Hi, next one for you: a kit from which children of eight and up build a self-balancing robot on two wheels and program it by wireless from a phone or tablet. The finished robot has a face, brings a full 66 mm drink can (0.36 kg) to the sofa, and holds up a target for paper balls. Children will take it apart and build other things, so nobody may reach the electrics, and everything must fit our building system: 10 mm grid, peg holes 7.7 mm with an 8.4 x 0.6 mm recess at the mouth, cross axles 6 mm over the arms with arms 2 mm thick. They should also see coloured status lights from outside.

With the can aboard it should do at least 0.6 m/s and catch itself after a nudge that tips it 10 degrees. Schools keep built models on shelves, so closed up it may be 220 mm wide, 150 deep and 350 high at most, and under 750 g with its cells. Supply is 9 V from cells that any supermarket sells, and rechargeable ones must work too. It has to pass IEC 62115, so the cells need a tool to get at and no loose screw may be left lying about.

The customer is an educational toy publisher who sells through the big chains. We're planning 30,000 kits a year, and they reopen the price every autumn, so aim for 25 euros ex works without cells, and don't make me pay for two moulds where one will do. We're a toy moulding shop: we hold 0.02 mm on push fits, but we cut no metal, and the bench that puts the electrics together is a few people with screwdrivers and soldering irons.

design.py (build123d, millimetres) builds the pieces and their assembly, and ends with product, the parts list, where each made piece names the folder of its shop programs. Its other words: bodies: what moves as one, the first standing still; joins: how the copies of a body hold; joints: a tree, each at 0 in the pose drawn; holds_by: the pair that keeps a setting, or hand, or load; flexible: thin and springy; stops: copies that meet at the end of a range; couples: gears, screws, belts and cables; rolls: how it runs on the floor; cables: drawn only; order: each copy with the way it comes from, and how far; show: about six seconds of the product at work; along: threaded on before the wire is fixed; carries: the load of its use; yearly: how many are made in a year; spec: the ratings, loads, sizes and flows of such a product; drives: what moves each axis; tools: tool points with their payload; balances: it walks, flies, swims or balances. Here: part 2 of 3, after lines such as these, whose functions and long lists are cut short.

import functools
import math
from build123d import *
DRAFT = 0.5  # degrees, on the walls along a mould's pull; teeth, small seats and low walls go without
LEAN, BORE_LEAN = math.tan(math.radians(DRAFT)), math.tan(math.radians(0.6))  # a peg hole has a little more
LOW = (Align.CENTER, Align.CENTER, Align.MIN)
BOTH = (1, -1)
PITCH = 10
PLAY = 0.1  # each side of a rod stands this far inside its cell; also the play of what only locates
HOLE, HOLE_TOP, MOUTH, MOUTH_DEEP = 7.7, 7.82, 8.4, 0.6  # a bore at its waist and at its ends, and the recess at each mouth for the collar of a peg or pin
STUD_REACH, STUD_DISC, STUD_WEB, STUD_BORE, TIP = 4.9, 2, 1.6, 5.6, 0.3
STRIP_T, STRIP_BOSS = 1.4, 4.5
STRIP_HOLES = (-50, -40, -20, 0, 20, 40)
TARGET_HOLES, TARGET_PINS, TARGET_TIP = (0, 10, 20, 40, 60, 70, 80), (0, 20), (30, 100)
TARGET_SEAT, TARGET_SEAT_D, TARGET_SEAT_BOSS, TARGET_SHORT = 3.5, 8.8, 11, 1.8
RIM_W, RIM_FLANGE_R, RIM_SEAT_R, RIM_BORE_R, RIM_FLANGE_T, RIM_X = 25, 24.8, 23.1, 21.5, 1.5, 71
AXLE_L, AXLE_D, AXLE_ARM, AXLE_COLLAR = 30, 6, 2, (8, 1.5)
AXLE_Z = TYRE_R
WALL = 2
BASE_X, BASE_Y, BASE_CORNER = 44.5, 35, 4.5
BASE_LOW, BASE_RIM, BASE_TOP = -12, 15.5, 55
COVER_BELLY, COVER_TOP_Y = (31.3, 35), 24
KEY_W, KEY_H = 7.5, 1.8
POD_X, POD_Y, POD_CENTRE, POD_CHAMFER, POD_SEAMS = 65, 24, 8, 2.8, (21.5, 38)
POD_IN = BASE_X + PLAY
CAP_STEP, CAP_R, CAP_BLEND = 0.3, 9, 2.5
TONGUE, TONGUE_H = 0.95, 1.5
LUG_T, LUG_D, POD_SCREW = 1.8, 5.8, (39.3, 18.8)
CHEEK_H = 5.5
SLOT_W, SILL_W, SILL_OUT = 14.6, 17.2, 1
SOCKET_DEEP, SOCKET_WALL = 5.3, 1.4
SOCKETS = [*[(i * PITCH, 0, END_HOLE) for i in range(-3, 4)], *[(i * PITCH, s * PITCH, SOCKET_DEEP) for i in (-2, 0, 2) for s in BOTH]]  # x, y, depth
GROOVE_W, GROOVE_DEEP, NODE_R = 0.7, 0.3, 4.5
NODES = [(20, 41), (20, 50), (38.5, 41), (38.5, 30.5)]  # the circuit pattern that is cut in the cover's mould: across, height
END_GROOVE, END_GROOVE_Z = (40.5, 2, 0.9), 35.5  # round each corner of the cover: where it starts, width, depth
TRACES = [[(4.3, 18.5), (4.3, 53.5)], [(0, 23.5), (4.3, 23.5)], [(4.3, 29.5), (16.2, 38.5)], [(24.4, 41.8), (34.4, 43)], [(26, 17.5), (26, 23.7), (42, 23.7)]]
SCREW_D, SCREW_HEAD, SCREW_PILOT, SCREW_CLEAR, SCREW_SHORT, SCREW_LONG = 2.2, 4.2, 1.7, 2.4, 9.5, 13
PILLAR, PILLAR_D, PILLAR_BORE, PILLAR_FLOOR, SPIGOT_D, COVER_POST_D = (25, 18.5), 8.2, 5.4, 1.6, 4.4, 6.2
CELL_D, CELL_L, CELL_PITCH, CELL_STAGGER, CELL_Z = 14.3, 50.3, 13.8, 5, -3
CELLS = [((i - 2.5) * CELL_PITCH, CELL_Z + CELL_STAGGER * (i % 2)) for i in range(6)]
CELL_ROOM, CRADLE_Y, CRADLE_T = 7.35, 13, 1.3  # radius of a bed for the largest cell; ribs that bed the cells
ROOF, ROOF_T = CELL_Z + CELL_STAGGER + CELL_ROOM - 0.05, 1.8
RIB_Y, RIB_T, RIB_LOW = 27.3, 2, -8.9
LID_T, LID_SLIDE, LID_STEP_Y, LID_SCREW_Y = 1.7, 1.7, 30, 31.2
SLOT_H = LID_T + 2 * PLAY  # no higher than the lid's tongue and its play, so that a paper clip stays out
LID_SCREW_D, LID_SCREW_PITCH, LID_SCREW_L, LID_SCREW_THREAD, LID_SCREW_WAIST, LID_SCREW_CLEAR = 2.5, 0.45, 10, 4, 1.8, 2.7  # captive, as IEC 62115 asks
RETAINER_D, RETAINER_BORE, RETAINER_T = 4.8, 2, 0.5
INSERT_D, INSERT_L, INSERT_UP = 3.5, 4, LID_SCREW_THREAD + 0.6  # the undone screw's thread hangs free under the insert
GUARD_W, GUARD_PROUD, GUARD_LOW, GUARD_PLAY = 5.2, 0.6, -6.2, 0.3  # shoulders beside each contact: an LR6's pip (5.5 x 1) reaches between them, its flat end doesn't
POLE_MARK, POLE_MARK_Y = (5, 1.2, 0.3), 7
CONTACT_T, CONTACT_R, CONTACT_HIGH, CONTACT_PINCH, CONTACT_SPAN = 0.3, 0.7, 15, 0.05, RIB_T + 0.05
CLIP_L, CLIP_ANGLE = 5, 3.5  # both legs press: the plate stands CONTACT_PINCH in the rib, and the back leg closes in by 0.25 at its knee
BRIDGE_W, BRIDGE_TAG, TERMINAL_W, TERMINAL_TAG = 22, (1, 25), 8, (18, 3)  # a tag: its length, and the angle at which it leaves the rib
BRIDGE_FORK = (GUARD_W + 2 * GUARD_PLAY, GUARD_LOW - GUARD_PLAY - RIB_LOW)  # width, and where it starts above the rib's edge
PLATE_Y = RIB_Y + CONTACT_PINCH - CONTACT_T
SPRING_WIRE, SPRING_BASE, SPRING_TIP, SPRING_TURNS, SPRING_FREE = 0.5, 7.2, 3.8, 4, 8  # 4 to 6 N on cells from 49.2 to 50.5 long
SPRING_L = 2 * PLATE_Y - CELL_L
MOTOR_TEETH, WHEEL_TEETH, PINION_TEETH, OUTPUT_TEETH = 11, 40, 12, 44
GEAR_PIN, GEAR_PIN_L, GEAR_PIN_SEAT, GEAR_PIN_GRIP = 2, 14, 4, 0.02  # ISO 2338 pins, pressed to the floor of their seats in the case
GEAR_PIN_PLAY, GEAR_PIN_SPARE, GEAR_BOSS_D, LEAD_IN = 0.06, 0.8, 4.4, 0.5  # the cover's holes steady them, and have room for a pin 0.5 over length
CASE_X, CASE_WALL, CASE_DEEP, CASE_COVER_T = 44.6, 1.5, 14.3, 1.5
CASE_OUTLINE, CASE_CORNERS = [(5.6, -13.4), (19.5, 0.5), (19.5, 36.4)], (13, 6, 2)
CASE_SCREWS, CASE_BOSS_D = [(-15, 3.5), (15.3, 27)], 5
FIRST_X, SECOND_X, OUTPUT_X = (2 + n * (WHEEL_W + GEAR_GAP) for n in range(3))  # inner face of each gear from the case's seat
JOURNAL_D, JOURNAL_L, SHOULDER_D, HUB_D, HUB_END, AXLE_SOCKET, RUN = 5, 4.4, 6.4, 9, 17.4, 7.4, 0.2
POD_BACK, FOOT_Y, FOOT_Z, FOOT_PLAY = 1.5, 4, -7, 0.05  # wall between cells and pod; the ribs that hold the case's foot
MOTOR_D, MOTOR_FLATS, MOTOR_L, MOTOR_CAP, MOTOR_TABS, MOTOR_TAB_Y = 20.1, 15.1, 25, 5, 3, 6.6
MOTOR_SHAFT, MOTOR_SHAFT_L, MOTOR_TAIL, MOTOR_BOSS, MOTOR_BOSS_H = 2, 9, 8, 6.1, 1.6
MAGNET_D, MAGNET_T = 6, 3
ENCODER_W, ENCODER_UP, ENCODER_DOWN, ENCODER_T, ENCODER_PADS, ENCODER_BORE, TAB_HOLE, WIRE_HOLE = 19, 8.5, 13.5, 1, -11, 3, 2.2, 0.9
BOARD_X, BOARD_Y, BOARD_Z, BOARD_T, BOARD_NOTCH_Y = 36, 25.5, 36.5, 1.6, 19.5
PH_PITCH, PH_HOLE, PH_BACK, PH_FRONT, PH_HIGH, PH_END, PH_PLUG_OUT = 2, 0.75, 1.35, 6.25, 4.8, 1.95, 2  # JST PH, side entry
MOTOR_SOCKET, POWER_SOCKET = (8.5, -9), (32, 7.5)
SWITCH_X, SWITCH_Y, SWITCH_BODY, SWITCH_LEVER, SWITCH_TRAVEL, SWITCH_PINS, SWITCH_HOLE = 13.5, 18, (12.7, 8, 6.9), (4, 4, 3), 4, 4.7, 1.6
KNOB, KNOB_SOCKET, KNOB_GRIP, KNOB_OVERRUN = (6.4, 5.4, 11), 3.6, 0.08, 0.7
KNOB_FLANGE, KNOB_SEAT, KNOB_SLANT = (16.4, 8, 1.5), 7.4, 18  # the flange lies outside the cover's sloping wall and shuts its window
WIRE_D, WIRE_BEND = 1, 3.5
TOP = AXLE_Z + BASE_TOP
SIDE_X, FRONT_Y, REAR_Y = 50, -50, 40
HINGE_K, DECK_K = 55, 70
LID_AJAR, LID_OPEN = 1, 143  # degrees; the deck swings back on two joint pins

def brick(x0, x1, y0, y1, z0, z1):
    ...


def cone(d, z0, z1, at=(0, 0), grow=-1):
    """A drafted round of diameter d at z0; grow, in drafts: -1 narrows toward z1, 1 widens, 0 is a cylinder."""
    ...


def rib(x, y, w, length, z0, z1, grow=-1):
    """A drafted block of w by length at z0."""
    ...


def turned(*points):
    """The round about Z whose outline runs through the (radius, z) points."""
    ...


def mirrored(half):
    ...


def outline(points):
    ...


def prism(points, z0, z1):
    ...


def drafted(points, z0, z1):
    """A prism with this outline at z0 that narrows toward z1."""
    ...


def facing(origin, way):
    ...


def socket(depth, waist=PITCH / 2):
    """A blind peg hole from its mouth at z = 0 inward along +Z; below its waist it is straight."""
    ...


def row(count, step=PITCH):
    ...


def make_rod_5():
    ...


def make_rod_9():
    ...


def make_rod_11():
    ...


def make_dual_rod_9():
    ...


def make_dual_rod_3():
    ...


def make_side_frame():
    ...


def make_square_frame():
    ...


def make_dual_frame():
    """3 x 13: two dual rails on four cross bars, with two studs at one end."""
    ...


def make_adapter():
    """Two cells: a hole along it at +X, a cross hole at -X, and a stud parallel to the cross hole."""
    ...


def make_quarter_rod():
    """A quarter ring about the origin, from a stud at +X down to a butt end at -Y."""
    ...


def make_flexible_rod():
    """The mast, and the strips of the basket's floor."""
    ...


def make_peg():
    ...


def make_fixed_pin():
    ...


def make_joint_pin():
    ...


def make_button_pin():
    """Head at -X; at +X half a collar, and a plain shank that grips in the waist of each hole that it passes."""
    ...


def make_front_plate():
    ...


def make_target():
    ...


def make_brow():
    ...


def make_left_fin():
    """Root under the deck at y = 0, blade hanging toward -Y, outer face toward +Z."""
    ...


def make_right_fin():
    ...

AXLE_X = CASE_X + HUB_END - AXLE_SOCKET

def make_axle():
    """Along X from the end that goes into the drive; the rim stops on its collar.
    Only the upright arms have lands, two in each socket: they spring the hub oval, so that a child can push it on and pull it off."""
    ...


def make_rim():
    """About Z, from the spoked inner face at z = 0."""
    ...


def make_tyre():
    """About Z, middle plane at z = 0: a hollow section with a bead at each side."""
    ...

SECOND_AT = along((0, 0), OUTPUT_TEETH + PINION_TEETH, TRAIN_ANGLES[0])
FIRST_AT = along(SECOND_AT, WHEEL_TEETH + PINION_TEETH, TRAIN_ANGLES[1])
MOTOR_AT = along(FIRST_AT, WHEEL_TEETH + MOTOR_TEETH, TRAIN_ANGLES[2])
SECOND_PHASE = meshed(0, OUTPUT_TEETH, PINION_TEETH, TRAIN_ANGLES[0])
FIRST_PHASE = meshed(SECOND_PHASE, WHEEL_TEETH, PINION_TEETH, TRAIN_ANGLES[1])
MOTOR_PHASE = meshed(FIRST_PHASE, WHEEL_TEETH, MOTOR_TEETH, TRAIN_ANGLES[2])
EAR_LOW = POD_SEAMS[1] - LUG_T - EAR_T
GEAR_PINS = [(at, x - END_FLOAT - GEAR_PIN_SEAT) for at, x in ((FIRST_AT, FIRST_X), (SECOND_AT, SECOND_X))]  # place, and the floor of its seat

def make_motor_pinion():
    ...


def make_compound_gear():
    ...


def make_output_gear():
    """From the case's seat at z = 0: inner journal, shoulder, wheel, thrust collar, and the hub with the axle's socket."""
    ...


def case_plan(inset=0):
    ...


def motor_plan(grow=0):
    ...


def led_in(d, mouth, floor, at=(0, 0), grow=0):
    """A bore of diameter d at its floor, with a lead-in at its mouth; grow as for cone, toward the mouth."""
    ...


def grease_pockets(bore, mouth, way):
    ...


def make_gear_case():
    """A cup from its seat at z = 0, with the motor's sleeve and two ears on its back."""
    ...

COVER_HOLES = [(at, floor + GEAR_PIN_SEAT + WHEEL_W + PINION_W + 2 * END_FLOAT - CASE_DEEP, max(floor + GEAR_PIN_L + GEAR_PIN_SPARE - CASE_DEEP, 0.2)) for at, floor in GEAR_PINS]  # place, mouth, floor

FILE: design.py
def make_gear_cover():
    """Inner face at z = 0; three tapered pads locate it in the case."""
    x, top, hub_end = CASE_OUTLINE[2][0] - CASE_WALL - PLAY, CASE_OUTLINE[2][1] - CASE_WALL - PLAY, HUB_END - CASE_DEEP + PLAY
    with BuildPart() as cover:
        add([brick(-x, 1.6 - x, 12, 28, -2, 0), brick(x - 1.6, x, 3, 20, -2, 0), brick(-12, 12, top - 1.6, top, -2, 0)])
        chamfer([e for e in cover.edges().group_by(Axis.Z)[0] if math.isclose(abs(e.center().X), x) or math.isclose(e.center().Y, top)], LEAD_IN)
        extrude(case_plan(), CASE_COVER_T)
        add([cone(HUB_D + 4, 0, hub_end), *[cone(GEAR_BOSS_D, 0, mouth, at) for at, mouth, _ in COVER_HOLES]])
        add([cone(GEAR_BOSS_D, 0, floor + 1, at) for at, _, floor in COVER_HOLES if floor + 1 > CASE_COVER_T])
        add([led_in(GEAR_PIN + GEAR_PIN_PLAY, mouth, floor, at) for at, mouth, floor in COVER_HOLES], mode=Mode.SUBTRACT)
        add([led_in(HUB_D + RUN, 0, hub_end), *grease_pockets(HUB_D + RUN, 0, 1), *[cone(SCREW_CLEAR, 0, 5, at, 0) for at in CASE_SCREWS]], mode=Mode.SUBTRACT)
    return cover.part


# ---------------------------------------------------------------- drive base

@functools.cache
def pod_body(inset, cap=False):
    """The +X pod as one smooth body, round below or (cap) shouldered above; it is widest at its upper seam."""
    seam, step = POD_SEAMS[1], CAP_STEP * cap
    y, x, way = POD_Y + step - inset, POD_X + step - inset, -1 if cap else 1
    with BuildPart() as pod:
        with BuildSketch(Plane.YZ.offset(BASE_X - 6)) as side:
            if cap:
                Polygon(*mirrored([(y + LEAN * 10, seam - 10), (y - LEAN * (BASE_TOP - inset - seam), BASE_TOP - inset)]), align=None)
                fillet(side.vertices().group_by(Axis.Y)[-1], CAP_R - inset)
            else:
                radius = (y - LEAN * (seam - POD_CENTRE)) * math.cos(math.atan(LEAN))
                touch = (radius * math.cos(math.atan(LEAN)), POD_CENTRE - radius * math.sin(math.atan(LEAN)))
                with BuildLine():
                    Polyline(*mirrored([touch, (y + LEAN * 10, seam + 10)]))
                    ThreePointArc(touch, (0, POD_CENTRE - radius), (-touch[0], touch[1]))
                make_face()
        extrude(amount=40, dir=(1, 0, 0))
        split(bisect_by=Plane((x, 0, seam), z_dir=(1, 0, -way * LEAN)), keep=Keep.BOTTOM)
        chamfer(pod.faces().sort_by(Axis.X)[-1].edges(), POD_CHAMFER - inset * (2 - math.sqrt(2)))
        if cap and not inset:
            fillet([e for e in pod.edges() if e.center().Z > seam - 5 and e.center().X > x - POD_CHAMFER - 1 and e.length > 2 * POD_CHAMFER], CAP_BLEND)
    return pod.part


def pod_plan(z, inset, start=POD_IN):
    shrink = inset + LEAN * (POD_SEAMS[1] - z)
    x, y, c = POD_X - shrink, POD_Y - shrink, POD_CHAMFER - inset * (2 - math.sqrt(2))
    return [(start, -y), (x - c, -y), (x, c - y), (x, y - c), (x - c, y), (start, y)]


TONGUE_FROM = POD_IN + 4


def tongue(z0, z1, seam):
    with BuildPart() as lip:
        add(prism(pod_plan(seam, TONGUE + PLAY, TONGUE_FROM), z0, z1))
        add(prism(pod_plan(seam, TONGUE * 2 + PLAY, POD_IN), z0, z1), mode=Mode.SUBTRACT)
    return lip.part


def tub(inset, z0, z1, grow):
    with BuildPart() as body:
        with BuildSketch(Plane.XY.offset(z0)):
            RectangleRounded(2 * (BASE_X - inset), 2 * (BASE_Y - inset), BASE_CORNER - inset)
        extrude(amount=abs(z1 - z0), dir=(0, 0, z1 - z0), taper=-grow * DRAFT)
    return body.part


def both_sides(shape):
    return [shape, Rot(0, 0, 180) * shape]


def corners(place):
    return [(a * place[0], b * place[1]) for a in BOTH for b in BOTH]


def pod_room(inset):
    with BuildPart() as room:
        add(pod_body(inset))
        split(bisect_by=Plane((BASE_X - WALL + POD_BACK * inset / WALL, 0, ROOF + ROOF_T), z_dir=(1, 0, LEAN)))
    return room.part


def foot_ribs():
    """They take the gear case's foot between them, so that the wheel's overhang doesn't bend its ears."""
    inner, outer = CASE_X - FOOT_PLAY, CASE_X + CASE_DEEP + CASE_COVER_T + FOOT_PLAY
    lead_in = [(inner + 1, FOOT_Z - 2), (outer - 1, FOOT_Z - 2), (outer + 2, FOOT_Z + 1), (inner - 2, FOOT_Z + 1)]
    with BuildPart() as ribs:
        add([rib(x, s * FOOT_Y, 4, CRADLE_T, POD_CENTRE - POD_Y, FOOT_Z) for x in (inner - 2, outer + 2) for s in BOTH])
        add(Plane.XZ * prism(lead_in, -POD_Y, POD_Y), mode=Mode.SUBTRACT)
        add(pod_room(WALL / 2), mode=Mode.INTERSECT)
    return ribs.part


LID_TOP = BASE_LOW + LID_T
FLOOR = ROOF + ROOF_T
INSERT_Z = LID_TOP + INSERT_UP
TERMINAL_X = CELLS[-1][0]
BRIDGES = [(x, -1) for x in row(3, 2 * CELL_PITCH)] + [(x, 1) for x in row(2, 2 * CELL_PITCH)]  # place, and the end: front or rear


def cradles(root, tip):
    """Two ribs across the cells, from the height of their root to that of their tips."""
    with BuildPart() as ribs:
        add([rib(0, s * CRADLE_Y, len(CELLS) * CELL_PITCH - 3, CRADLE_T, root, tip) for s in BOTH])
        for x, z in CELLS:
            add(facing((x, -BASE_Y, z), (0, 1, 0)) * cone(2 * CELL_ROOM, 0, 2 * BASE_Y, grow=0), mode=Mode.SUBTRACT)
    return ribs.part


def pole_marks():
    """A plus and a minus, sunk in the roof over each cell."""
    long, wide, deep = POLE_MARK
    plus_ends = [(x, POLE_MARK_Y * (-1) ** (i + 1)) for i, (x, _) in enumerate(CELLS)]
    bars = [bar_ for x, y in plus_ends for bar_ in ((x, y, long, wide), (x, y, wide, long), (x, -y, long, wide))]
    return [brick(x - w / 2, x + w / 2, y - h / 2, y + h / 2, ROOF - 0.1, ROOF + deep) for x, y, w, h in bars]


def make_lower_shell():
    """The white tub with both pod bowls; the cells lie under its floor."""
    seam = POD_SEAMS[0]
    with BuildPart() as bowl:
        add(pod_body(0))
        add(brick(BASE_X - WALL - 1, POD_X + 1, -30, 30, -20, seam), mode=Mode.INTERSECT)
        add(tongue(seam - 1, seam + TONGUE_H, seam))
    with BuildPart() as passage:
        add(pod_body(WALL))
        add(brick(BASE_X - 5, BASE_X + 2, -30, 30, FLOOR, seam + 5), mode=Mode.INTERSECT)
    with BuildPart() as shell:
        add(tub(0, BASE_RIM, BASE_LOW, -1))
        add(both_sides(bowl.part))
        add([tub(WALL, ROOF, -20, 1), tub(WALL, FLOOR, seam + 5, 1), *both_sides(pod_room(WALL)), *both_sides(passage.part)], mode=Mode.SUBTRACT)
        add(both_sides(foot_ribs()))
        # keys on the rim, and pegs that locate the cover
        add(both_sides(brick(-KEY_W / 2, KEY_W / 2, BASE_Y - WALL + PLAY, BASE_Y - PLAY, BASE_RIM - 1, BASE_RIM + KEY_H)))
        for x, y in corners((2 * PITCH, BASE_Y - WALL - 1.3)):
            add([rib(x, y, 1.4, 1.8, FLOOR - 0.5, BASE_RIM + 2), rib(x, math.copysign(BASE_Y - WALL - 0.3, y), 1.2, 1.8, FLOOR - 0.5, BASE_RIM - 0.2)])
        # cell compartment
        rib_root = RIB_T + 2 * LEAN * (ROOF + 0.5 - RIB_LOW)
        add([rib(0, s * (RIB_Y + RIB_T / 2), 2 * BASE_X - WALL, rib_root, ROOF + 0.5, RIB_LOW) for s in BOTH])
        add([rib(x + s * (BRIDGE_W / 2 + 0.8), end * (RIB_Y + RIB_T + 0.5), 1.2, 2, ROOF + 0.5, RIB_LOW + 1) for x, end in BRIDGES for s in BOTH])  # webs beside each clip
        add(cradles(ROOF + 0.5, CELL_Z + CELL_STAGGER + 0.5))
        guard = RIB_Y - PLATE_Y + GUARD_PROUD + 1
        add([rib(x, s * (RIB_Y + 1 - guard / 2), GUARD_W, guard, GUARD_LOW, ROOF + 0.5, 1) for x in row(len(CELLS) + 1, CELL_PITCH) for s in BOTH])
        add(pole_marks(), mode=Mode.SUBTRACT)
        # the lid screw's boss; the screw draws the insert onto a step
        add([rib(0, LID_SCREW_Y, 5, 5.6, ROOF + 0.5, LID_TOP), rib(0, LID_SCREW_Y + 0.9, 2 * INSERT_D + 0.4, 3.6, ROOF + 0.5, LID_TOP)])
        add([cone(LID_SCREW_CLEAR + PLAY, INSERT_Z, LID_TOP, (0, LID_SCREW_Y), 1), cone(INSERT_D, INSERT_Z, INSERT_Z + INSERT_L, (0, LID_SCREW_Y), 0),
             cone(INSERT_D + PLAY, INSERT_Z + INSERT_L, FLOOR + 5, (0, LID_SCREW_Y), 1)], mode=Mode.SUBTRACT)
        add([rib(s * TERMINAL_X, RIB_Y + (RIB_T + rib_root) / 2 + 1.1, TERMINAL_W + 0.8, 2.2, ROOF, FLOOR + 0.5, 1) for s in BOTH], mode=Mode.SUBTRACT)
        add(brick(-BASE_X - 1, BASE_X + 1, LID_STEP_Y, BASE_Y + 1, BASE_LOW - 1, LID_TOP), mode=Mode.SUBTRACT)
        # slot for the lid's tongue, with its sill
        with BuildSketch(Plane.XZ.offset(BASE_Y - WALL / 2)):
            with Locations((0, BASE_LOW + (LID_T + PLAY) / 2)):
                RectangleRounded(SILL_W, LID_T + PLAY, 0.6)
        extrude(amount=WALL / 2 + SILL_OUT - 0.2)
        add(brick(-SLOT_W / 2, SLOT_W / 2, -BASE_Y - 2, WALL - BASE_Y + 0.5, LID_TOP + PLAY, LID_TOP + PLAY + SLOT_H), mode=Mode.SUBTRACT)
        # pillars for board and cover, posts for the pods, cradles for the motors
        for at in corners(PILLAR):
            add([cone(PILLAR_D + 0.4, FLOOR - 0.5, BOARD_Z, at), cone(SPIGOT_D, BOARD_Z, BOARD_Z + BOARD_T - 0.4, at, 0)])
            add([cone(PILLAR_BORE + 0.45, ROOF - 0.5, BOARD_Z - PILLAR_FLOOR, at), cone(SCREW_CLEAR, 30, 40, at, 0)], mode=Mode.SUBTRACT)
        for at in corners(POD_SCREW):
            add([cone(5.2, FLOOR - 0.5, EAR_LOW, at), rib(math.copysign(POD_SCREW[0] + 3, at[0]), at[1], 3, 2, FLOOR - 0.5, BASE_RIM)])
            add([cone(SCREW_PILOT + 0.05, EAR_LOW, EAR_LOW - 9, at), cone(2.4, ROOF - 0.5, EAR_LOW - 10.5, at)], mode=Mode.SUBTRACT)
        back, belly = CASE_X - MOTOR_L, MOTOR_AT[1] - MOTOR_FLATS / 2
        add([r for y in BOTH for r in both_sides(rib(back - 0.75, MOTOR_AT[0] + 8 * y, 1.2, 3, FLOOR - 0.5, belly + 4))])
        add([r for y in BOTH for r in both_sides(rib(back + 6, MOTOR_AT[0] + 4 * y, 8, 1.3, FLOOR - 0.5, belly - 3 * PLAY))])
        add(both_sides(facing((POD_X - 4, 0, 0), (1, 0, 0)) * cone(AXLE_D + 1.5, 0, 5, grow=0)), mode=Mode.SUBTRACT)
    return shell.part


def lug(z, side):
    """The eye that reaches in under the top cover."""
    x, y = POD_SCREW
    with BuildPart() as eye:
        with BuildSketch(Plane.XY.offset(z)) as plan:
            add(outline([(x - LUG_D / 2, side * (y - LUG_D / 2)), (POD_IN - 0.3, side * (y - LUG_D / 2)), (POD_IN - 0.3, side * (POD_Y - 1.6)), (POD_IN + 1, side * (POD_Y - 1.6)),
                         (POD_IN + 1, side * (POD_Y - 0.2)), (x - LUG_D / 2, side * (POD_Y - 0.2))]))
            with Locations((x, side * y)):
                Circle(SCREW_CLEAR / 2, mode=Mode.SUBTRACT)
        extrude(amount=LUG_T)
    return eye.part


def make_pod_band():
    low, high = POD_SEAMS
    with BuildPart() as band:
        extrude(Pos(0, 0, high) * outline(pod_plan(high, 0)), high - low, dir=(0, 0, -1), taper=DRAFT)
        extrude(Pos(0, 0, high) * outline(pod_plan(high, WALL, BASE_X - 1)), high - low, dir=(0, 0, -1), taper=-DRAFT, mode=Mode.SUBTRACT)
        add([drafted(pod_plan(seam, TONGUE, TONGUE_FROM - PLAY), seam, seam + s * (TONGUE_H + PLAY)) for seam, s in zip(POD_SEAMS, BOTH)], mode=Mode.SUBTRACT)
        add([lug(high - LUG_T, s) for s in BOTH])
    return band.part


def cap_body(inset):
    with BuildPart() as body:
        add(pod_body(inset, True))
        split(bisect_by=Plane((POD_IN, 0, POD_SEAMS[1] + LUG_T), z_dir=(1, 0, -LEAN)))
    return body.part


def make_pod_cap():
    seam = POD_SEAMS[1]
    with BuildPart() as cap:
        add(cap_body(0))
        split(bisect_by=Plane.XY.offset(seam))
        add(pod_body(WALL + CAP_STEP, True), mode=Mode.SUBTRACT)
        add(tongue(seam - TONGUE_H, seam + 0.5, seam))
        for s in BOTH:
            add([lug(seam, s), rib(POD_SCREW[0] + 2.5, s * (POD_Y - 1), 9, 1.4, seam + 1, seam + CHEEK_H)])
    return cap.part


@functools.cache
def cover_body(inset):
    """The blue dome, running on below its rim."""
    low, belly, top = Vector(BASE_Y, BASE_RIM), Vector(*COVER_BELLY), Vector(COVER_TOP_Y, BASE_TOP)
    arc = Edge.make_three_point_arc(low, belly, top)
    with BuildPart() as dome:
        with BuildSketch(Plane.YZ):
            with Locations(arc.arc_center):
                Circle(arc.radius - inset)
            with Locations(arc.arc_center * -1 + Vector(0, 2 * arc.arc_center.Y)):
                Circle(arc.radius - inset, mode=Mode.INTERSECT)
            add(outline(mirrored([(BASE_Y + 5, BASE_RIM - 3), (BASE_Y + 5, BASE_TOP - inset)])), mode=Mode.INTERSECT)
        extrude(amount=BASE_X + 2, both=True)
        for s in BOTH:
            split(bisect_by=Plane((s * (BASE_X - inset), 0, BASE_RIM), z_dir=(s, 0, LEAN)), keep=Keep.BOTTOM)
        fillet([e for e in dome.edges() if e.geom_type != GeomType.LINE], BASE_CORNER - inset)
    return dome.part


def cover_pattern():
    with BuildSketch() as pattern:
        for s in BOTH:
            with Locations(*[(s * x, z) for x, z in NODES]):
                Circle(NODE_R + GROOVE_W / 2)
                Circle(NODE_R - GROOVE_W / 2, mode=Mode.SUBTRACT)
        for s in BOTH:
            for trace_ in TRACES:
                for a, b in zip(trace_, trace_[1:]):
                    a, b = Vector(s * a[0], a[1]), Vector(s * b[0], b[1])
                    with Locations((a + b) / 2):
                        Rectangle((b - a).length + GROOVE_W, GROOVE_W, rotation=math.degrees(math.atan2((b - a).Y, (b - a).X)))
        add(outline(mirrored([(BASE_X - BASE_CORNER + 1.5, BASE_RIM), (BASE_X - BASE_CORNER + 1.5, BASE_TOP - 2)])), mode=Mode.INTERSECT)
    return pattern.sketch


SWITCH_Z = BOARD_Z + BOARD_T + SWITCH_BODY[2] / 2
POD_GATE = POD_SEAMS[1] + CHEEK_H + 0.3


def pod_gate():
    """The opening in the cover's end through which the drive reaches into its pod."""
    return rib(BASE_X, 0, 7, 2 * (POD_Y + 0.15), POD_GATE, BASE_RIM - 1, 1)


def switch_window():
    w, h = (KNOB[0] + SWITCH_TRAVEL) / 2 + KNOB_OVERRUN, KNOB[1] / 2 + 0.3
    return brick(SWITCH_X - w, SWITCH_X + w, COVER_TOP_Y, BASE_Y, SWITCH_Z - h, SWITCH_Z + h)


def end_grooves(end):
    """Round the two corners at the front (-1) or the rear (1), as far as the pods."""
    start, wide, deep = END_GROOVE
    with BuildPart() as grooves:
        add([brick(s * start, s * (BASE_X + 1), end * POD_Y, end * (BASE_Y + 2), END_GROOVE_Z - wide / 2, END_GROOVE_Z + wide / 2) for s in BOTH])
        add(cover_body(deep), mode=Mode.SUBTRACT)
    return grooves.part


def make_top_cover():
    with BuildPart() as grooves:
        extrude(Plane.XZ * cover_pattern(), BASE_Y + 2, both=True)
        add(cover_body(GROOVE_DEEP), mode=Mode.SUBTRACT)
    with BuildPart() as inside:  # socket bosses, screw posts and wall ribs
        add([cone(HOLE + 2 * SOCKET_WALL, BASE_TOP - deep - SOCKET_WALL, BASE_TOP, (x, y), 1) for x, y, deep in SOCKETS])
        for x, y in corners(PILLAR):
            add([cone(COVER_POST_D, BOARD_Z + BOARD_T, BASE_TOP, (x, y), 1), rib(x, y / abs(y) * (PILLAR[1] + 8) / 2, SOCKET_WALL, PILLAR[1] - 8, BASE_TOP, BASE_TOP - SOCKET_DEEP)])
        add([rib(x, s * (BASE_Y - 2.2), 1.3, 3, BASE_RIM + 2.2, BASE_RIM + 20, 1) for x in row(8) for s in BOTH])
        add(cover_body(WALL / 2), mode=Mode.INTERSECT)
    with BuildPart() as cover:
        add(cover_body(0))
        add([cover_body(WALL), grooves.part], mode=Mode.SUBTRACT)
        add([end_grooves(end) for end in BOTH], mode=Mode.SUBTRACT)
        split(bisect_by=Plane.XY.offset(BASE_RIM))
        add(inside.part)
        add([facing((x, y, BASE_TOP), (0, 0, -1)) * socket(deep, deep) for x, y, deep in SOCKETS], mode=Mode.SUBTRACT)
        add([cone(SCREW_PILOT + 0.2, BOARD_Z + BOARD_T, BASE_TOP - WALL - 1, at) for at in corners(PILLAR)], mode=Mode.SUBTRACT)
        add([*both_sides(pod_gate()), switch_window()], mode=Mode.SUBTRACT)
        add(both_sides(brick(-KEY_W / 2 - PLAY, KEY_W / 2 + PLAY, BASE_Y - 3, BASE_Y + 1, BASE_RIM - 1, BASE_RIM + KEY_H + PLAY)), mode=Mode.SUBTRACT)
    return cover.part


def make_battery_lid():
    """Slides forward until its tongue lies in the slot; only the tongue shows."""
    spread = LEAN * (ROOF - LID_TOP)
    x, y = BASE_X - WALL + spread - 0.2, BASE_Y - WALL + spread - 0.2
    with BuildPart() as lid:
        with BuildSketch(Plane.XY.offset(BASE_LOW)):
            RectangleRounded(2 * (BASE_X - 0.25), 2 * (BASE_Y - 0.25), BASE_CORNER - 0.25)
            add(outline(mirrored([(BASE_X, -BASE_Y), (BASE_X, LID_STEP_Y + PLAY)])), mode=Mode.SUBTRACT)
            RectangleRounded(2 * x, 2 * y, BASE_CORNER - WALL)
            with Locations((0, LID_SCREW_Y)):
                Circle(LID_SCREW_CLEAR / 2, mode=Mode.SUBTRACT)
        extrude(amount=LID_T)
        add(cone(RETAINER_D + 3 * PLAY, LID_TOP - RETAINER_T, LID_TOP, (0, LID_SCREW_Y), 0), mode=Mode.SUBTRACT)
        w, high = SLOT_W / 2 - 0.2, LID_TOP + 2 * PLAY + LID_T
        add([brick(-w, w, -y, CRADLE_T - y, LID_TOP - 0.5, high), brick(-w, w, 0.5 - BASE_Y, -y, LID_TOP + 2 * PLAY, high)])
        add(cradles(LID_TOP - 0.5, CELL_Z - 0.5))
    return lid.part


def contact_line(tag):
    """The strip's face toward the rib from the tip of its tag: lengths and the angles between them."""
    length, flare = tag
    return [length, -flare - CLIP_ANGLE, CLIP_L, 90 + CLIP_ANGLE, CONTACT_SPAN - 2 * CONTACT_R, 90, CONTACT_HIGH]


def contact_section(tag):
    """Side view of a contact: x toward the cell from the rib's face, y up from the rib's edge."""
    steps, heading, at = contact_line(tag), math.radians(tag[1] - 90), Vector()
    way = lambda a: Vector(math.cos(a), math.sin(a))
    inner, outer = [], []
    for k, size in enumerate(steps):
        left = way(heading + math.pi / 2)
        if k % 2 == 0:
            inner.append(Edge.make_line(at, at + way(heading) * size))
            outer.append(Edge.make_line(at - left * CONTACT_T, at - left * CONTACT_T + way(heading) * size))
            at += way(heading) * size
        else:
            radius = CONTACT_R if size > 0 else -CONTACT_R - CONTACT_T
            centre = at + left * radius
            for edges, r in ((inner, radius), (outer, radius + CONTACT_T)):
                edges.append(Edge.make_three_point_arc(*[centre - way(heading + math.pi / 2 + math.radians(size) * f) * r for f in (0, 0.5, 1)]))
            heading += math.radians(size)
            at = centre - way(heading + math.pi / 2) * radius
    ends = [Edge.make_line(inner[k] @ -k, outer[k] @ -k) for k in (0, -1)]
    return Pos(Vector(-CONTACT_PINCH, CONTACT_HIGH) - at) * Face(Wire.combine(inner + outer + ends)[0])


def make_bridge_contact():
    """A plate across two cells that clips over the end rib, forked round the shoulder between them."""
    wide, start = BRIDGE_FORK
    with BuildPart() as contact:
        extrude(Plane.YZ * contact_section(BRIDGE_TAG), BRIDGE_W / 2, both=True)
        add(brick(-wide / 2, wide / 2, -CONTACT_T, CONTACT_T, start, CONTACT_HIGH), mode=Mode.SUBTRACT)
    return contact.part


def make_terminal_contact():
    """A plate for one cell, whose clip runs on through the floor as a solder tag."""
    with BuildPart() as contact:
        extrude(Plane.YZ * contact_section(TERMINAL_TAG), TERMINAL_W / 2, both=True)
    return contact.part


# ---------------------------------------------------------------- boards and bought parts

def pins(count):
    return row(count, PH_PITCH)


def board_holes():
    """Through holes of the sockets and the switch, as (x, y, d)."""
    return ([(s * MOTOR_SOCKET[0] + x, MOTOR_SOCKET[1], PH_HOLE) for s in BOTH for x in pins(6)] + [(POWER_SOCKET[0] + x, POWER_SOCKET[1], PH_HOLE) for x in pins(2)]
            + [(SWITCH_X + x, SWITCH_Y, SWITCH_HOLE) for x in row(3, SWITCH_PINS)])


def main_board_outline():
    """With a notch for the motors' wires in front, and one corner cut away for the supply's."""
    front, a, b = MOTOR_SOCKET[0] + 7, POWER_SOCKET[0] - PH_PITCH, POWER_SOCKET[1] + PH_FRONT + PH_PLUG_OUT
    x, y, n = BOARD_X, BOARD_Y, BOARD_NOTCH_Y
    with BuildSketch() as plan:
        Polygon((-x, -y), (-front, -y), (-front, -n), (front, -n), (front, -y), (x, -y), (x, b), (a, b), (a, y), (-x, y), align=None)
        fillet(plan.vertices(), 1.5)
    return plan.sketch


def make_main_board():
    with BuildPart() as board:
        extrude(main_board_outline(), BOARD_T)
        add([cone(d, 0, BOARD_T, (x, y), 0) for x, y, d in board_holes()] + [cone(SPIGOT_D + 0.2, 0, BOARD_T, at, 0) for at in corners(PILLAR)], mode=Mode.SUBTRACT)
    return board.part


def encoder_outline():
    with BuildSketch() as plan:
        with Locations((0, (ENCODER_UP - ENCODER_DOWN) / 2)):
            RectangleRounded(ENCODER_W, ENCODER_UP + ENCODER_DOWN, 2)
    return plan.sketch


def make_encoder_board():
    with BuildPart() as board:
        extrude(encoder_outline(), ENCODER_T)
        add([cone(ENCODER_BORE, 0, ENCODER_T, grow=0), *[cone(TAB_HOLE, 0, ENCODER_T, (s * MOTOR_TAB_Y, 0), 0) for s in BOTH],
             *[cone(WIRE_HOLE, 0, ENCODER_T, (x, ENCODER_PADS), 0) for x in pins(6)]], mode=Mode.SUBTRACT)
    return board.part


def make_motor():
    with BuildPart() as motor:
        extrude(motor_plan(), MOTOR_CAP - MOTOR_L)
        fillet(motor.faces().sort_by(Axis.Z)[-1].edges(), 0.9)
        extrude(Pos(0, 0, MOTOR_CAP - MOTOR_L) * motor_plan(-0.5), -MOTOR_CAP)
        add(cone(MOTOR_BOSS, MOTOR_BOSS_H, -MOTOR_L - MOTOR_TABS / 2, grow=0))
        add([brick(s * MOTOR_TAB_Y - 0.2, s * MOTOR_TAB_Y + 0.2, -1, 1, -MOTOR_L, -MOTOR_L - MOTOR_TABS) for s in BOTH])
        add(cone(MOTOR_SHAFT + 0.04, 5, -2 * MOTOR_L, grow=0), mode=Mode.SUBTRACT)
    return motor.part


def make_motor_shaft():
    with BuildPart() as shaft:
        add(cone(MOTOR_SHAFT, -MOTOR_L - MOTOR_TAIL, MOTOR_SHAFT_L, grow=0))
        chamfer(shaft.edges().filter_by(GeomType.CIRCLE), 0.2)
    return shaft.part


def make_magnet():
    with BuildPart() as magnet:
        add(turned((MOTOR_SHAFT / 2 + 0.025, 0), (MAGNET_D / 2, 0), (MAGNET_D / 2, MAGNET_T), (MOTOR_SHAFT / 2 + 0.025, MAGNET_T)))
        fillet(magnet.edges().filter_by(GeomType.CIRCLE), 0.2)
    return magnet.part


def make_gear_pin():
    with BuildPart() as pin:
        Cylinder(GEAR_PIN / 2, GEAR_PIN_L, align=LOW)
        chamfer(pin.edges().filter_by(GeomType.CIRCLE), 0.2)
    return pin.part


def make_cell():
    r = CELL_D / 2
    with BuildPart() as cell:
        add(turned((0, 0), (r - 0.4, 0), (r, 0.5), (r, CELL_L - 1.7), (r - 0.4, CELL_L - 1.2), (2.55, CELL_L - 1.2), (2.55, CELL_L), (0, CELL_L)))
    return cell.part


def make_cell_spring():
    """A conical coil as fitted, from its plate at z = 0; half a turn lies flat at each end."""
    def centre(turns):
        rise = min(max((turns - 0.5) / (SPRING_TURNS - 1), 0), 1)
        across = SPRING_BASE + (SPRING_TIP - SPRING_BASE) * turns / SPRING_TURNS
        return Vector(across / 2, 0, SPRING_WIRE / 2 + rise * (SPRING_L - SPRING_WIRE)).rotate(Axis.Z, 360 * turns)

    with BuildPart() as spring:
        with BuildLine() as coil:
            Spline([centre(k / 12) for k in range(12 * SPRING_TURNS + 1)])
        with BuildSketch(Plane(coil.line @ 0, z_dir=coil.line % 0)):
            Circle(SPRING_WIRE / 2)
        sweep(is_frenet=True)
    return spring.part


def make_screw(length):
    r, head = SCREW_D / 2, SCREW_HEAD / 2
    with BuildPart() as screw:
        add(turned((0, -length), (0.2, -length), (r, 1.76 - length), (r, 0), (head, 0), (head, 1.06), (1.4, 1.83), (0, 1.83)))
        add([brick(-1.1, 1.1, -0.25, 0.25, 0.8, 2), brick(-0.25, 0.25, -1.1, 1.1, 0.8, 2)], mode=Mode.SUBTRACT)
    return screw.part


def make_lid_screw():
    """An ISO 7045 pan head on a waisted shank."""
    r, waist, tip = LID_SCREW_D / 2, LID_SCREW_WAIST / 2, -LID_SCREW_L
    with BuildPart() as screw:
        add(turned((0, tip), (r - 0.3, tip), (r, tip + 0.3), (r, tip + LID_SCREW_THREAD), (waist, tip + LID_SCREW_THREAD), (waist, 0), (2 * r, 0), (2 * r, 0.9), (1.45, 2.1), (0, 2.1)))
        add([brick(-1.3, 1.3, -0.3, 0.3, 0.8, 3), brick(-0.3, 0.3, -1.3, 1.3, 0.8, 3)], mode=Mode.SUBTRACT)
    return screw.part


def ring(outer, bore, length):
    with BuildPart() as piece:
        with BuildSketch():
            Circle(outer / 2)
            Circle(bore / 2, mode=Mode.SUBTRACT)
        extrude(amount=-length)
    return piece.part


def make_retaining_washer():
    """It springs over the lid screw's thread and rides on the waist."""
    return ring(RETAINER_D, RETAINER_BORE, RETAINER_T)


def make_lid_insert():
    return ring(INSERT_D, LID_SCREW_D, INSERT_L)


def plug_nose(ways, play=0):
    half = PH_PITCH * (ways - 1) / 2 + PH_END - 0.6 + play
    return [brick(-half, half, -PH_FRONT - 0.1, -1.4 + play, 0.6 - play, PH_HIGH - 0.8 + play), brick(-0.6 - play, 0.6 + play, -PH_FRONT - 0.1, -2.4, 2, PH_HIGH + play)]


def make_header(ways):
    """Pins on y = 0, mouth toward -Y, with a slot for the plug's key."""
    half = PH_PITCH * (ways - 1) / 2 + PH_END
    with BuildPart() as header:
        add(brick(-half, half, -PH_FRONT, PH_BACK, 0, PH_HIGH))
        add(plug_nose(ways, 0.02), mode=Mode.SUBTRACT)
        add([brick(x - 0.25, x + 0.25, -0.25, 0.25, -3.2, 0) for x in pins(ways)])
    return header.part


def make_plug(ways):
    half = PH_PITCH * (ways - 1) / 2 + PH_END - 0.05
    with BuildPart() as plug:
        add([*plug_nose(ways), brick(-half, half, -PH_FRONT - PH_PLUG_OUT, -PH_FRONT, 0.3, PH_HIGH)])
    return plug.part


def make_switch_body():
    """Seats on z = 0, lever toward +Y."""
    (length, deep, high), (lx, _, lz) = SWITCH_BODY, SWITCH_LEVER
    with BuildPart() as body:
        Box(length, deep, high, align=LOW)
        add(brick(-(lx + SWITCH_TRAVEL) / 2 - 0.02, (lx + SWITCH_TRAVEL) / 2 + 0.02, deep / 2 - 1, deep, (high - lz) / 2 - 0.1, (high + lz) / 2 + 0.1), mode=Mode.SUBTRACT)
        add([brick(x - 0.6, x + 0.6, -0.2, 0.2, -3.2, 0) for x in row(3, SWITCH_PINS)])
    return body.part


def make_switch_lever():
    lx, out, lz = SWITCH_LEVER
    with BuildPart() as lever:
        add(brick(-lx / 2, lx / 2, -0.95, out, -lz / 2, lz / 2))
    return lever.part


KNOB_PLANE = Pos(0, 0, KNOB_SEAT) * Rot(KNOB_SLANT, 0, 0)

def make_switch_cap():
    """From the socket at z = 0, which is pressed onto the lever through the cover's window, past a slanted flange to a ribbed end."""
    (w, h, length), (long, high, thick), (lx, _, lz) = KNOB, KNOB_FLANGE, SWITCH_LEVER
    middle = KNOB_SEAT + thick / 2
    with BuildPart() as cap:
        add(KNOB_PLANE * brick(-long, long, -high, high, 0, thick))
        add(brick(-long / 2, long / 2, -high / 2, high / 2, 0, length), mode=Mode.INTERSECT)
        add([rib(0, 0, w, h, middle, 0), rib(0, 0, w, h, middle, length)])
        add(brick(*[s * (size - KNOB_GRIP) / 2 for size in (lx, lz) for s in BOTH], 0, KNOB_SOCKET), mode=Mode.SUBTRACT)
        chamfer(cap.faces().sort_by(Axis.Z)[0].inner_wires()[0].edges(), TIP)
        add(rib(0, 0, lx - 1, lz - 1, 0, length - 2), mode=Mode.SUBTRACT)
        add([brick(x - 0.4, x + 0.4, -h, h, length - 0.5, length) for x in row(2, 2.2)], mode=Mode.SUBTRACT)
    return cap.part


# ---------------------------------------------------------------- places

BASE = Location((0, 0, AXLE_Z))
SIDES = [BASE, BASE * Rot(0, 0, 180)]
DRIVES = [side * Pos(CASE_X, 0, 0) * Plane.YZ.location for side in SIDES]
BOARD = BASE * Pos(0, 0, BOARD_Z + BOARD_T)
HEADERS = [BOARD * Pos(s * MOTOR_SOCKET[0], MOTOR_SOCKET[1]) for s in BOTH]
POWER = BOARD * Location(POWER_SOCKET, 180)
LEVER = BOARD * Pos(SWITCH_X - SWITCH_TRAVEL / 2, SWITCH_Y + SWITCH_BODY[1] / 2, SWITCH_BODY[2] / 2)
ENCODER_BACK = MOTOR_L + MOTOR_TABS / 2
HINGE = (0, REAR_Y, TOP + HINGE_K)
LID = Location(HINGE) * Rot(-LID_AJAR, 0, 0) * Location(HINGE).inverse()
FLAT, UPRIGHT, FORE, SIDEWAYS, FORWARD = Rot(0, 0, 0), Rot(0, -90, 0), Rot(0, 0, 90), Plane.YZ.location, Plane.XZ.location
TREAD_TURN = 4
FACE_Y, EYE_X, BROW_Y, DECK_YS, FIN_YS = -60, 40, -40, (-50, -20), (-45, -15)
CROSS_YS, LINK_X, GUIDE_X, STRIP_X = (-40, 0), 30, 40, 20  # rods under the deck and inside the basket
FLOOR_YS, WALL_Y, TARGET_K, HANGER_K = (FRONT_Y, 0, REAR_Y), REAR_Y + PITCH / 2, 115, HINGE_K - PITCH


def box(x, y, k, turn=FLAT):
    return Pos(x, y, TOP + k) * turn


def lid(x, y, k, turn=FLAT):
    return LID * box(x, y, k, turn)


def pair(x, y, k, turn, *pieces):
    """A connector on the left (+x) and its twin on the right, each with the pieces that it joins; {} is 1 on the left and 2 on the right."""
    return [((s * x, y, k, turn), [p.format(i + 1) if isinstance(p, str) else p[i] for p in pieces]) for i, s in enumerate(BOTH)]


# Connectors by the seam that they close
BOX_PEGS = {
    "strips": [p for n, y in enumerate(FLOOR_YS, 1) for p in pair(STRIP_X, y, 10, UPRIGHT, f"Floor rod-{n}", "Floor strip-{}")],
    "sides": [p for n, y in ((1, FRONT_Y), (3, REAR_Y)) for p in pair(SIDE_X, y, 10, UPRIGHT, f"Floor rod-{n}", "Side frame-{}")],
    "front rod": pair(45, FRONT_Y, 45, FLAT, "Dual rod-1", "Side frame-{}"),
    "front plate": pair(20, FRONT_Y - 5, 45, FORE, "Dual rod-1", "Front plate-1"),
    "guides": pair(45, -10, 45, FLAT, "Side frame-{}", "Guide rod-{}"),
}
LID_PEGS = {
    "deck": pair(30, -35, DECK_K + 5, FORE, "Dual frame-1", "Dual frame-2"),
    "chin": pair(20, FRONT_Y, DECK_K, UPRIGHT, "Dual frame-1", "Link rod-3"),
    "front cross rod": pair(40, CROSS_YS[0], DECK_K, UPRIGHT, "Dual frame-1", "Cross rod-1"),
    "front links": pair(LINK_X, CROSS_YS[0], 60, UPRIGHT, "Cross rod-1", "Link rod-{}"),
    "rear links": pair(LINK_X, CROSS_YS[1], 60, UPRIGHT, "Link rod-{}", "Cross rod-2"),
    "rear cross rod": pair(20, CROSS_YS[1], DECK_K, UPRIGHT, "Cross rod-2", "Square frame-{}"),
    "hinge rod": pair(30, REAR_Y, 60, UPRIGHT, "Yellow cross rod-1", "Dual rod-2"),
    "hanger": pair(10, REAR_Y, 50, UPRIGHT, "Dual rod-2", "Mast hanger-1"),
    "mast": [((0, WALL_Y, k, FORE), [rod, "Mast-1"]) for k, rod in ((HANGER_K, "Mast hanger-1"), (HINGE_K, "Dual rod-2"))],
    "brows": [p for x in (20, 60) for n, y in ((1, FACE_Y), (2, -10)) for p in pair(x, y, DECK_K + PITCH, UPRIGHT, f"Dual frame-{n}", "Brow-{}")],
    "fins": [p for n, y in enumerate(FIN_YS, 1) for dy in row(2) for p in pair(60, y + dy, DECK_K, UPRIGHT, f"Dual frame-{n}", (f"Left fin-{n}", f"Right fin-{n}"))],
}
BOX_PINS = pair(45, FRONT_Y, 35, FLAT, "Angle adapter-{}", "Side frame-{}") + pair(30, FRONT_Y, 40, UPRIGHT, "Dual rod-1", "Angle adapter-{}")
LID_PINS = pair(20, REAR_Y, DECK_K, UPRIGHT, "Square frame-{}", "Yellow cross rod-1")
# The middle floor rod carries the basket's pitch moment: long pins, which fill their holes for 9 mm each way, take it in bending
BASE_PINS = [*[p for x in (30, 10) for p in pair(x, 0, 0, UPRIGHT, "Top cover-1", "Floor rod-2")], *pair(SIDE_X, 0, 10, UPRIGHT, "Floor rod-2", "Side frame-{}")]
# Each cell's bay, from the plate at its minus end; the cells lie head to tail
BAYS = [BASE * Pos(x, 0, z) * Rot(90 * (-1) ** i, 0, 0) * Pos(0, 0, -PLATE_Y) for i, (x, z) in enumerate(CELLS)]


def on_rib(x, end):
    return BASE * Location((x, end * RIB_Y, RIB_LOW), 90 + 90 * end)


if __name__ == "__main__":
    peg, fixed_pin, joint_pin, button_pin, rod_5, rod_9, rod_11 = make_peg(), make_fixed_pin(), make_joint_pin(), make_button_pin(), make_rod_5(), make_rod_9(), make_rod_11()
    dual_rod_9, dual_rod_3, side_frame, square_frame, dual_frame = make_dual_rod_9(), make_dual_rod_3(), make_side_frame(), make_square_frame(), make_dual_frame()
    adapter, quarter_rod, flexible_rod, brow, left_fin, right_fin = make_adapter(), make_quarter_rod(), make_flexible_rod(), make_brow(), make_left_fin(), make_right_fin()
    axle, rim, tyre, band, cap = make_axle(), make_rim(), make_tyre(), make_pod_band(), make_pod_cap()
    case, case_cover, pinion, compound, output, gear_pin = make_gear_case(), make_gear_cover(), make_motor_pinion(), make_compound_gear(), make_output_gear(), make_gear_pin()
    motor, motor_shaft, magnet, encoder, header, plug = make_motor(), make_motor_shaft(), make_magnet(), make_encoder_board(), make_header(6), make_plug(6)
    cell, cell_spring, bridge, terminal = make_cell(), make_cell_spring(), make_bridge_contact(), make_terminal_contact()
    short_screw, long_screw = make_screw(SCREW_SHORT), make_screw(SCREW_LONG)
    assembly = Compound(children=[
        BASE * make_lower_shell(),  # Lower shell-1
        BASE * make_top_cover(),  # Top cover-1
        BASE * make_battery_lid(),  # Battery lid-1
        *[side * band for side in SIDES],  # Pod band
        *[side * cap for side in SIDES],  # Pod cap
        *[d * case for d in DRIVES],  # Gear case
        *[d * Pos(0, 0, CASE_DEEP) * case_cover for d in DRIVES],  # Gear cover
        *[d * Pos(*at, floor) * gear_pin for d in DRIVES for at, floor in GEAR_PINS],  # Gear pin
        *[d * Location((*at, x), phase) * compound for d in DRIVES for at, x, phase in ((FIRST_AT, FIRST_X, FIRST_PHASE), (SECOND_AT, SECOND_X, SECOND_PHASE))],  # Compound gear
        *[d * output for d in DRIVES],  # Output gear
        *[d * Location((*MOTOR_AT, FIRST_X - PLAY), MOTOR_PHASE) * pinion for d in DRIVES],  # Motor pinion
        *[d * Pos(*MOTOR_AT) * motor for d in DRIVES],  # Motor
        *[d * Pos(*MOTOR_AT) * motor_shaft for d in DRIVES],  # Motor shaft
        *[d * Pos(*MOTOR_AT, 0.3 - MOTOR_L - MOTOR_TAIL) * magnet for d in DRIVES],  # Encoder magnet
        *[d * Pos(*MOTOR_AT, -ENCODER_BACK) * Rot(0, 180, 0) * encoder for d in DRIVES],  # Encoder board
        *[d * Pos(*at, CASE_DEEP + CASE_COVER_T) * short_screw for d in DRIVES for at in CASE_SCREWS],  # Case screw
        *[BASE * Pos(*at, POD_SEAMS[1] + LUG_T) * long_screw for at in corners(POD_SCREW)],  # Pod screw
        *[BASE * Pos(*at, BOARD_Z - PILLAR_FLOOR) * Rot(180, 0, 0) * short_screw for at in corners(PILLAR)],  # Cover screw
        BASE * Pos(0, LID_SCREW_Y, BASE_LOW) * Rot(180, 0, 0) * make_lid_screw(),  # Lid screw-1
        BASE * Pos(0, LID_SCREW_Y, LID_TOP) * make_retaining_washer(),  # Retaining washer-1
        BASE * Pos(0, LID_SCREW_Y, INSERT_Z + INSERT_L) * make_lid_insert(),  # Lid insert-1
        BASE * Pos(0, 0, BOARD_Z) * make_main_board(),  # Main board-1
        *[h * header for h in HEADERS],  # Motor header
        *[h * plug for h in HEADERS],  # Motor plug
        POWER * make_header(2),  # Power header-1
        POWER * make_plug(2),  # Power plug-1
        BOARD * Pos(SWITCH_X, SWITCH_Y) * make_switch_body(),  # Switch body-1
        LEVER * make_switch_lever(),  # Switch lever-1
        LEVER * Pos(0, SWITCH_LEVER[1] - KNOB_SOCKET) * Rot(-90, 0, 0) * make_switch_cap(),  # Switch cap-1
        *[on_rib(x, end) * bridge for x, end in BRIDGES],  # Bridge contact
        *[on_rib(s * TERMINAL_X, 1) * terminal for s in BOTH],  # Terminal contact
        *[bay * cell_spring for bay in BAYS],  # Cell spring
        *[bay * Pos(0, 0, SPRING_L) * cell for bay in BAYS],  # Cell
        *[side * Pos(AXLE_X, 0, 0) * axle for side in SIDES],  # Axle
        *[side * Pos(RIM_X, 0, 0) * SIDEWAYS * rim for side in SIDES],  # Rim
        *[side * Pos(RIM_X + RIM_W / 2, 0, 0) * SIDEWAYS * Rot(0, 0, TREAD_TURN) * tyre for side in SIDES],  # Tyre
        *[box(0, y, 5) * rod_11 for y in FLOOR_YS],  # Floor rod
        *[box(s * STRIP_X, 0, 10, FORE) * flexible_rod for s in BOTH],  # Floor strip
        *[box(s * SIDE_X, (FRONT_Y + REAR_Y) / 2, 35, SIDEWAYS) * side_frame for s in BOTH],  # Side frame
        *[box(s * 35, FRONT_Y, 35, Rot(0, 0, 90 - 90 * s) * FORWARD) * adapter for s in BOTH],  # Angle adapter
        box(0, FRONT_Y, 45) * dual_rod_9,  # Dual rod-1
        lid(0, REAR_Y, HINGE_K) * dual_rod_9,  # Dual rod-2
        box(0, FRONT_Y - 5, 25, FORWARD) * make_front_plate(),  # Front plate-1
        *[box(s * GUIDE_X, -20, 45, SIDEWAYS) * dual_rod_3 for s in BOTH],  # Guide rod
        *[box(s * SIDE_X, -20, 65, FORE) * rod_5 for s in BOTH],  # Lid rail
        lid(0, REAR_Y, HANGER_K) * dual_rod_3,  # Mast hanger-1
        lid(0, REAR_Y, 65) * rod_9,  # Yellow cross rod-1
        *[lid(0, y, 65) * rod_9 for y in CROSS_YS],  # Cross rod
        *[lid(x, 20, DECK_K + 5, Rot(0, 0, -90)) * square_frame for x in (20, -30)],  # Square frame
        lid(SIDE_X, 20, DECK_K + 5, SIDEWAYS) * rod_5,  # Yellow side rod-1
        *[lid(0, y, DECK_K + 5) * dual_frame for y in DECK_YS],  # Dual frame
        *[lid(*p) * rod_5 for p in ((LINK_X, -20, 55, FORE), (-LINK_X, -20, 55, FORE), (0, FRONT_Y, 65))],  # Link rod
        *[lid(s * EYE_X, FACE_Y, DECK_K, Rot(0, 0, turn) * FORWARD) * quarter_rod for turn in (0, 180) for s in BOTH],  # Quarter rod
        *[lid(s * EYE_X, BROW_Y, DECK_K + PITCH) * brow for s in BOTH],  # Brow
        *[lid(SIDE_X + 5, y, DECK_K, SIDEWAYS) * left_fin for y in FIN_YS],  # Left fin
        *[lid(-SIDE_X - 5, y, DECK_K, Rot(0, 0, 180) * SIDEWAYS) * right_fin for y in FIN_YS],  # Right fin
        lid(0, WALL_Y + STRIP_BOSS, HANGER_K - STRIP_HOLES[0], FORWARD * FORE) * flexible_rod,  # Mast-1
        lid(0, WALL_Y, TARGET_K, FORWARD) * make_target(),  # Target-1
        *[lid(0, WALL_Y - TARGET_SEAT, TARGET_K + v, FORE) * button_pin for v in TARGET_PINS],  # Button pin
        *[lid(s * EYE_X, FACE_Y, DECK_K, UPRIGHT) * button_pin for s in BOTH],  # Button pin
        *[box(s * 45, REAR_Y, HINGE_K, Rot(0, 0, 90 + 90 * s)) * joint_pin for s in BOTH],  # Joint pin
        *[box(*p) * fixed_pin for p, _ in BOX_PINS],  # Fixed pin
        *[lid(*p) * fixed_pin for p, _ in LID_PINS],  # Fixed pin
        *[box(*p) * fixed_pin for p, _ in BASE_PINS],  # Base pin
        *[box(*p) * peg for seam in BOX_PEGS.values() for p, _ in seam],  # Peg
        *[lid(*p) * peg for seam in LID_PEGS.values() for p, _ in seam],  # Peg
    ])

WHITE, LIGHT, GREY, BLACK, YELLOW = "#f2f2f2 plastic", "#dcdcdc plastic", "#8c8c8c plastic", "#262626 plastic", "#f8c81c plastic"
MOTOR_NAME = "small brushed DC motor 130 with rear shaft, 6 V, 12500 rpm, 1 A stall"
SPRING_NAME = f"conical contact spring for AA cells, wire {SPRING_WIRE}, free length {SPRING_FREE}, nickel plated"
SWITCH_NAME = "slide switch SPDT, 12.7 x 6.9, 4 mm travel, lever 4, right angle, 3 A"


def made(folder, finish, material="ABS", **more):
    return {"folder": folder, "material": material, "finish": finish, **more}


def connector(ways, grams):
    return {"bought": f"JST PH connector, {ways} way, 2 A: side-entry header and keyed crimp plug", "material": "PA6", "finish": "white plastic", "grams": grams}


def copies(name, *numbers):
    return [f"{name}-{n}" for n in numbers or (1, 2)]


def put(names, way=None, travel=15):
    return {"put": [names] if isinstance(names, str) else names, **({"from": list(way), "travel": travel} if way else {})}


def group(name, *steps):
    return {"group": name, "steps": list(steps)}


def pressed(*pairs):
    return [[a, b, "press"] for a, b in pairs]


UP, DOWN, BACK, FRONT, LEFT, RIGHT = (0, 0, 1), (0, 0, -1), (0, 1, 0), (0, -1, 0), (1, 0, 0), (-1, 0, 0)
LID_UP, LID_DOWN, LID_BACK, LID_FRONT = (tuple(Vector(way).rotate(Axis.X, -LID_AJAR)) for way in (UP, DOWN, BACK, FRONT))
HANDS = [(1, "left", LEFT, RIGHT), (2, "right", RIGHT, LEFT)]  # copy, name, outward, inward
SEAMS = [(name, pieces) for name, seam in {**BOX_PEGS, **LID_PEGS}.items() for _, pieces in seam]
PEGS = {name: [f"Peg-{n}" for n, (seam, _) in enumerate(SEAMS, 1) if seam == name] for name in (*BOX_PEGS, *LID_PEGS)}
SPRUNG = ["Terminal contact-2", *copies("Bridge contact", 1, 4, 2, 5, 3)]  # the plate at each cell's minus end
LID_PIECES = ["Dual rod-2", "Yellow cross rod-1", "Yellow side rod-1", "Mast-1", "Target-1", *copies("Link rod", 1, 2, 3), *copies("Fixed pin", 5, 6), "Mast hanger-1",
              *[c for name in ("Cross rod", "Square frame", "Dual frame", "Brow", "Left fin", "Right fin") for c in copies(name)],
              *[c for name in ("Quarter rod", "Button pin") for c in copies(name, 1, 2, 3, 4)], *[peg for seam in LID_PEGS for peg in PEGS[seam]]]


def shafts(n):
    """One drive from the wheel to the motor: name, place, teeth that are driven and that drive, and the copies, the gear first."""
    return [("wheel", (0, 0), OUTPUT_TEETH, None, [f"{name}-{n}" for name in ("Output gear", "Axle", "Rim", "Tyre")]),
            ("second gear", SECOND_AT, WHEEL_TEETH, PINION_TEETH, [f"Compound gear-{2 * n}"]),
            ("first gear", FIRST_AT, WHEEL_TEETH, PINION_TEETH, [f"Compound gear-{2 * n - 1}"]),
            ("rotor", MOTOR_AT, None, MOTOR_TEETH, [f"{name}-{n}" for name in ("Motor pinion", "Motor shaft", "Encoder magnet")])]


def contact_steps(n, plate):
    return [group(f"contact {n}", put(plate), put(f"Cell spring-{n}", FRONT if n % 2 else BACK)), put(f"@contact {n}", DOWN, 30)]


def drive_steps(n, hand, out, inward):
    both = (2 * n - 1, 2 * n)
    return [group(f"{hand} motor", put([f"Motor-{n}", f"Motor shaft-{n}"]), put(f"Encoder board-{n}", inward), put(f"Encoder magnet-{n}", inward)),
            group(f"{hand} drive", put(f"Gear case-{n}"), put(f"@{hand} motor", inward, 25), put(f"Motor pinion-{n}", out), put(copies("Gear pin", *both), out, 20),
                  *[put(gear, out, 20) for gear in (*copies("Compound gear", *both), f"Output gear-{n}")], put(f"Gear cover-{n}", out), put(copies("Case screw", *both), out)),
            put(f"@{hand} drive", UP, 50), put(f"Pod band-{n}", UP, 25), put(f"Pod cap-{n}", UP, 25)]


def wheel_steps(n, hand, out, _):
    return [put(f"Axle-{n}", out), group(f"{hand} wheel", put(f"Rim-{n}"), put(f"Tyre-{n}", out, 35)), put(f"@{hand} wheel", out, 25)]


def side_steps(n, hand, out, inward):
    """A side wall is built aside, and pushed on over the front rod's pin and peg."""
    return [group(f"{hand} side", put(f"Side frame-{n}"), put(PEGS["guides"][n - 1], inward), put(f"Guide rod-{n}", inward), put(f"Lid rail-{n}", UP)),
            put([f"Fixed pin-{n}", PEGS["front rod"][n - 1]], out), put(f"@{hand} side", out, 25)]


def pegged(seam, pieces, way):
    return [put(PEGS[seam], way), put(pieces, way)]


def wire(finish, *path):
    """A wire along straight runs between these corners (from the axle), with a bend at each."""
    corners_ = [Vector(p) + Vector(0, 0, AXLE_Z) for p in path]
    ways = [(b - a).normalized() for a, b in zip(corners_, corners_[1:])]
    points = [(corners_[0], ways[0])]
    for corner, before, after in zip(corners_[1:], ways, ways[1:]):
        reach = WIRE_BEND * math.tan(math.radians(before.get_angle(after)) / 2)
        points += [(corner - before * reach, before), (corner + after * reach, after)]
    points.append((corners_[-1], ways[-1]))
    return {"d": WIRE_D, "finish": f"{finish} plastic", "through": [["frame", list(at), list(way)] for at, way in points]}


PLUG_Z, PLUG_END = BOARD_Z + BOARD_T + PH_HIGH / 2, PH_FRONT + PH_PLUG_OUT
WIRE_COLOURS = ("red", "orange", "yellow", "green", "blue", "black")


def motor_wire(side, k):
    """From the plug down through the board's notch, along under the motors, to a pad of the encoder board; k = 0 lies nearest to it."""
    x, y, low = side * (MOTOR_SOCKET[0] - pins(6)[k]), MOTOR_SOCKET[1] - PLUG_END, MOTOR_AT[1] + ENCODER_PADS
    drop, pad = y - WIRE_BEND - 0.5, side * MOTOR_AT[0] + pins(6)[k]
    return wire(WIRE_COLOURS[::-side][k], (x, y, PLUG_Z), (x, drop, PLUG_Z), (x, drop, low), (x, pad, low), (side * (CASE_X - ENCODER_BACK - ENCODER_T), pad, low))


def supply_wire(side, colour):
    """From the plug down past the board's corner, beside the pillar, to a terminal's tag."""
    x, y, low, tag = POWER_SOCKET[0] + side * PH_PITCH / 2, POWER_SOCKET[1] + PLUG_END, FLOOR + 2.5, RIB_Y + RIB_T + 0.7 - WIRE_D / 2
    drop = y + WIRE_BEND + 0.5
    across = [(1 - TERMINAL_X, tag, low)] if side < 0 else []
    return wire(colour, (x, y, PLUG_Z), (x, drop, PLUG_Z), (x, drop, low), (x, tag, low), *across)


product = {
    "name": "HoverBots self-balancing robot kit, target build",
    "yearly": 30000,
    "pieces": {
        "Lower shell": made("lower_shell", WHITE),
        "Top cover": made("top_cover", "#1c3244 plastic", "PC"),
        "Battery lid": made("battery_lid", "clear", "PC"),
        "Pod band": made("pod_band", WHITE),
        "Pod cap": made("pod_cap", WHITE),
        "Gear case": made("gear_case", GREY, "PA6"),
        "Gear cover": made("gear_cover", GREY, "PA6"),
        "Compound gear": made("compound_gear", WHITE, "acetal (POM)"),
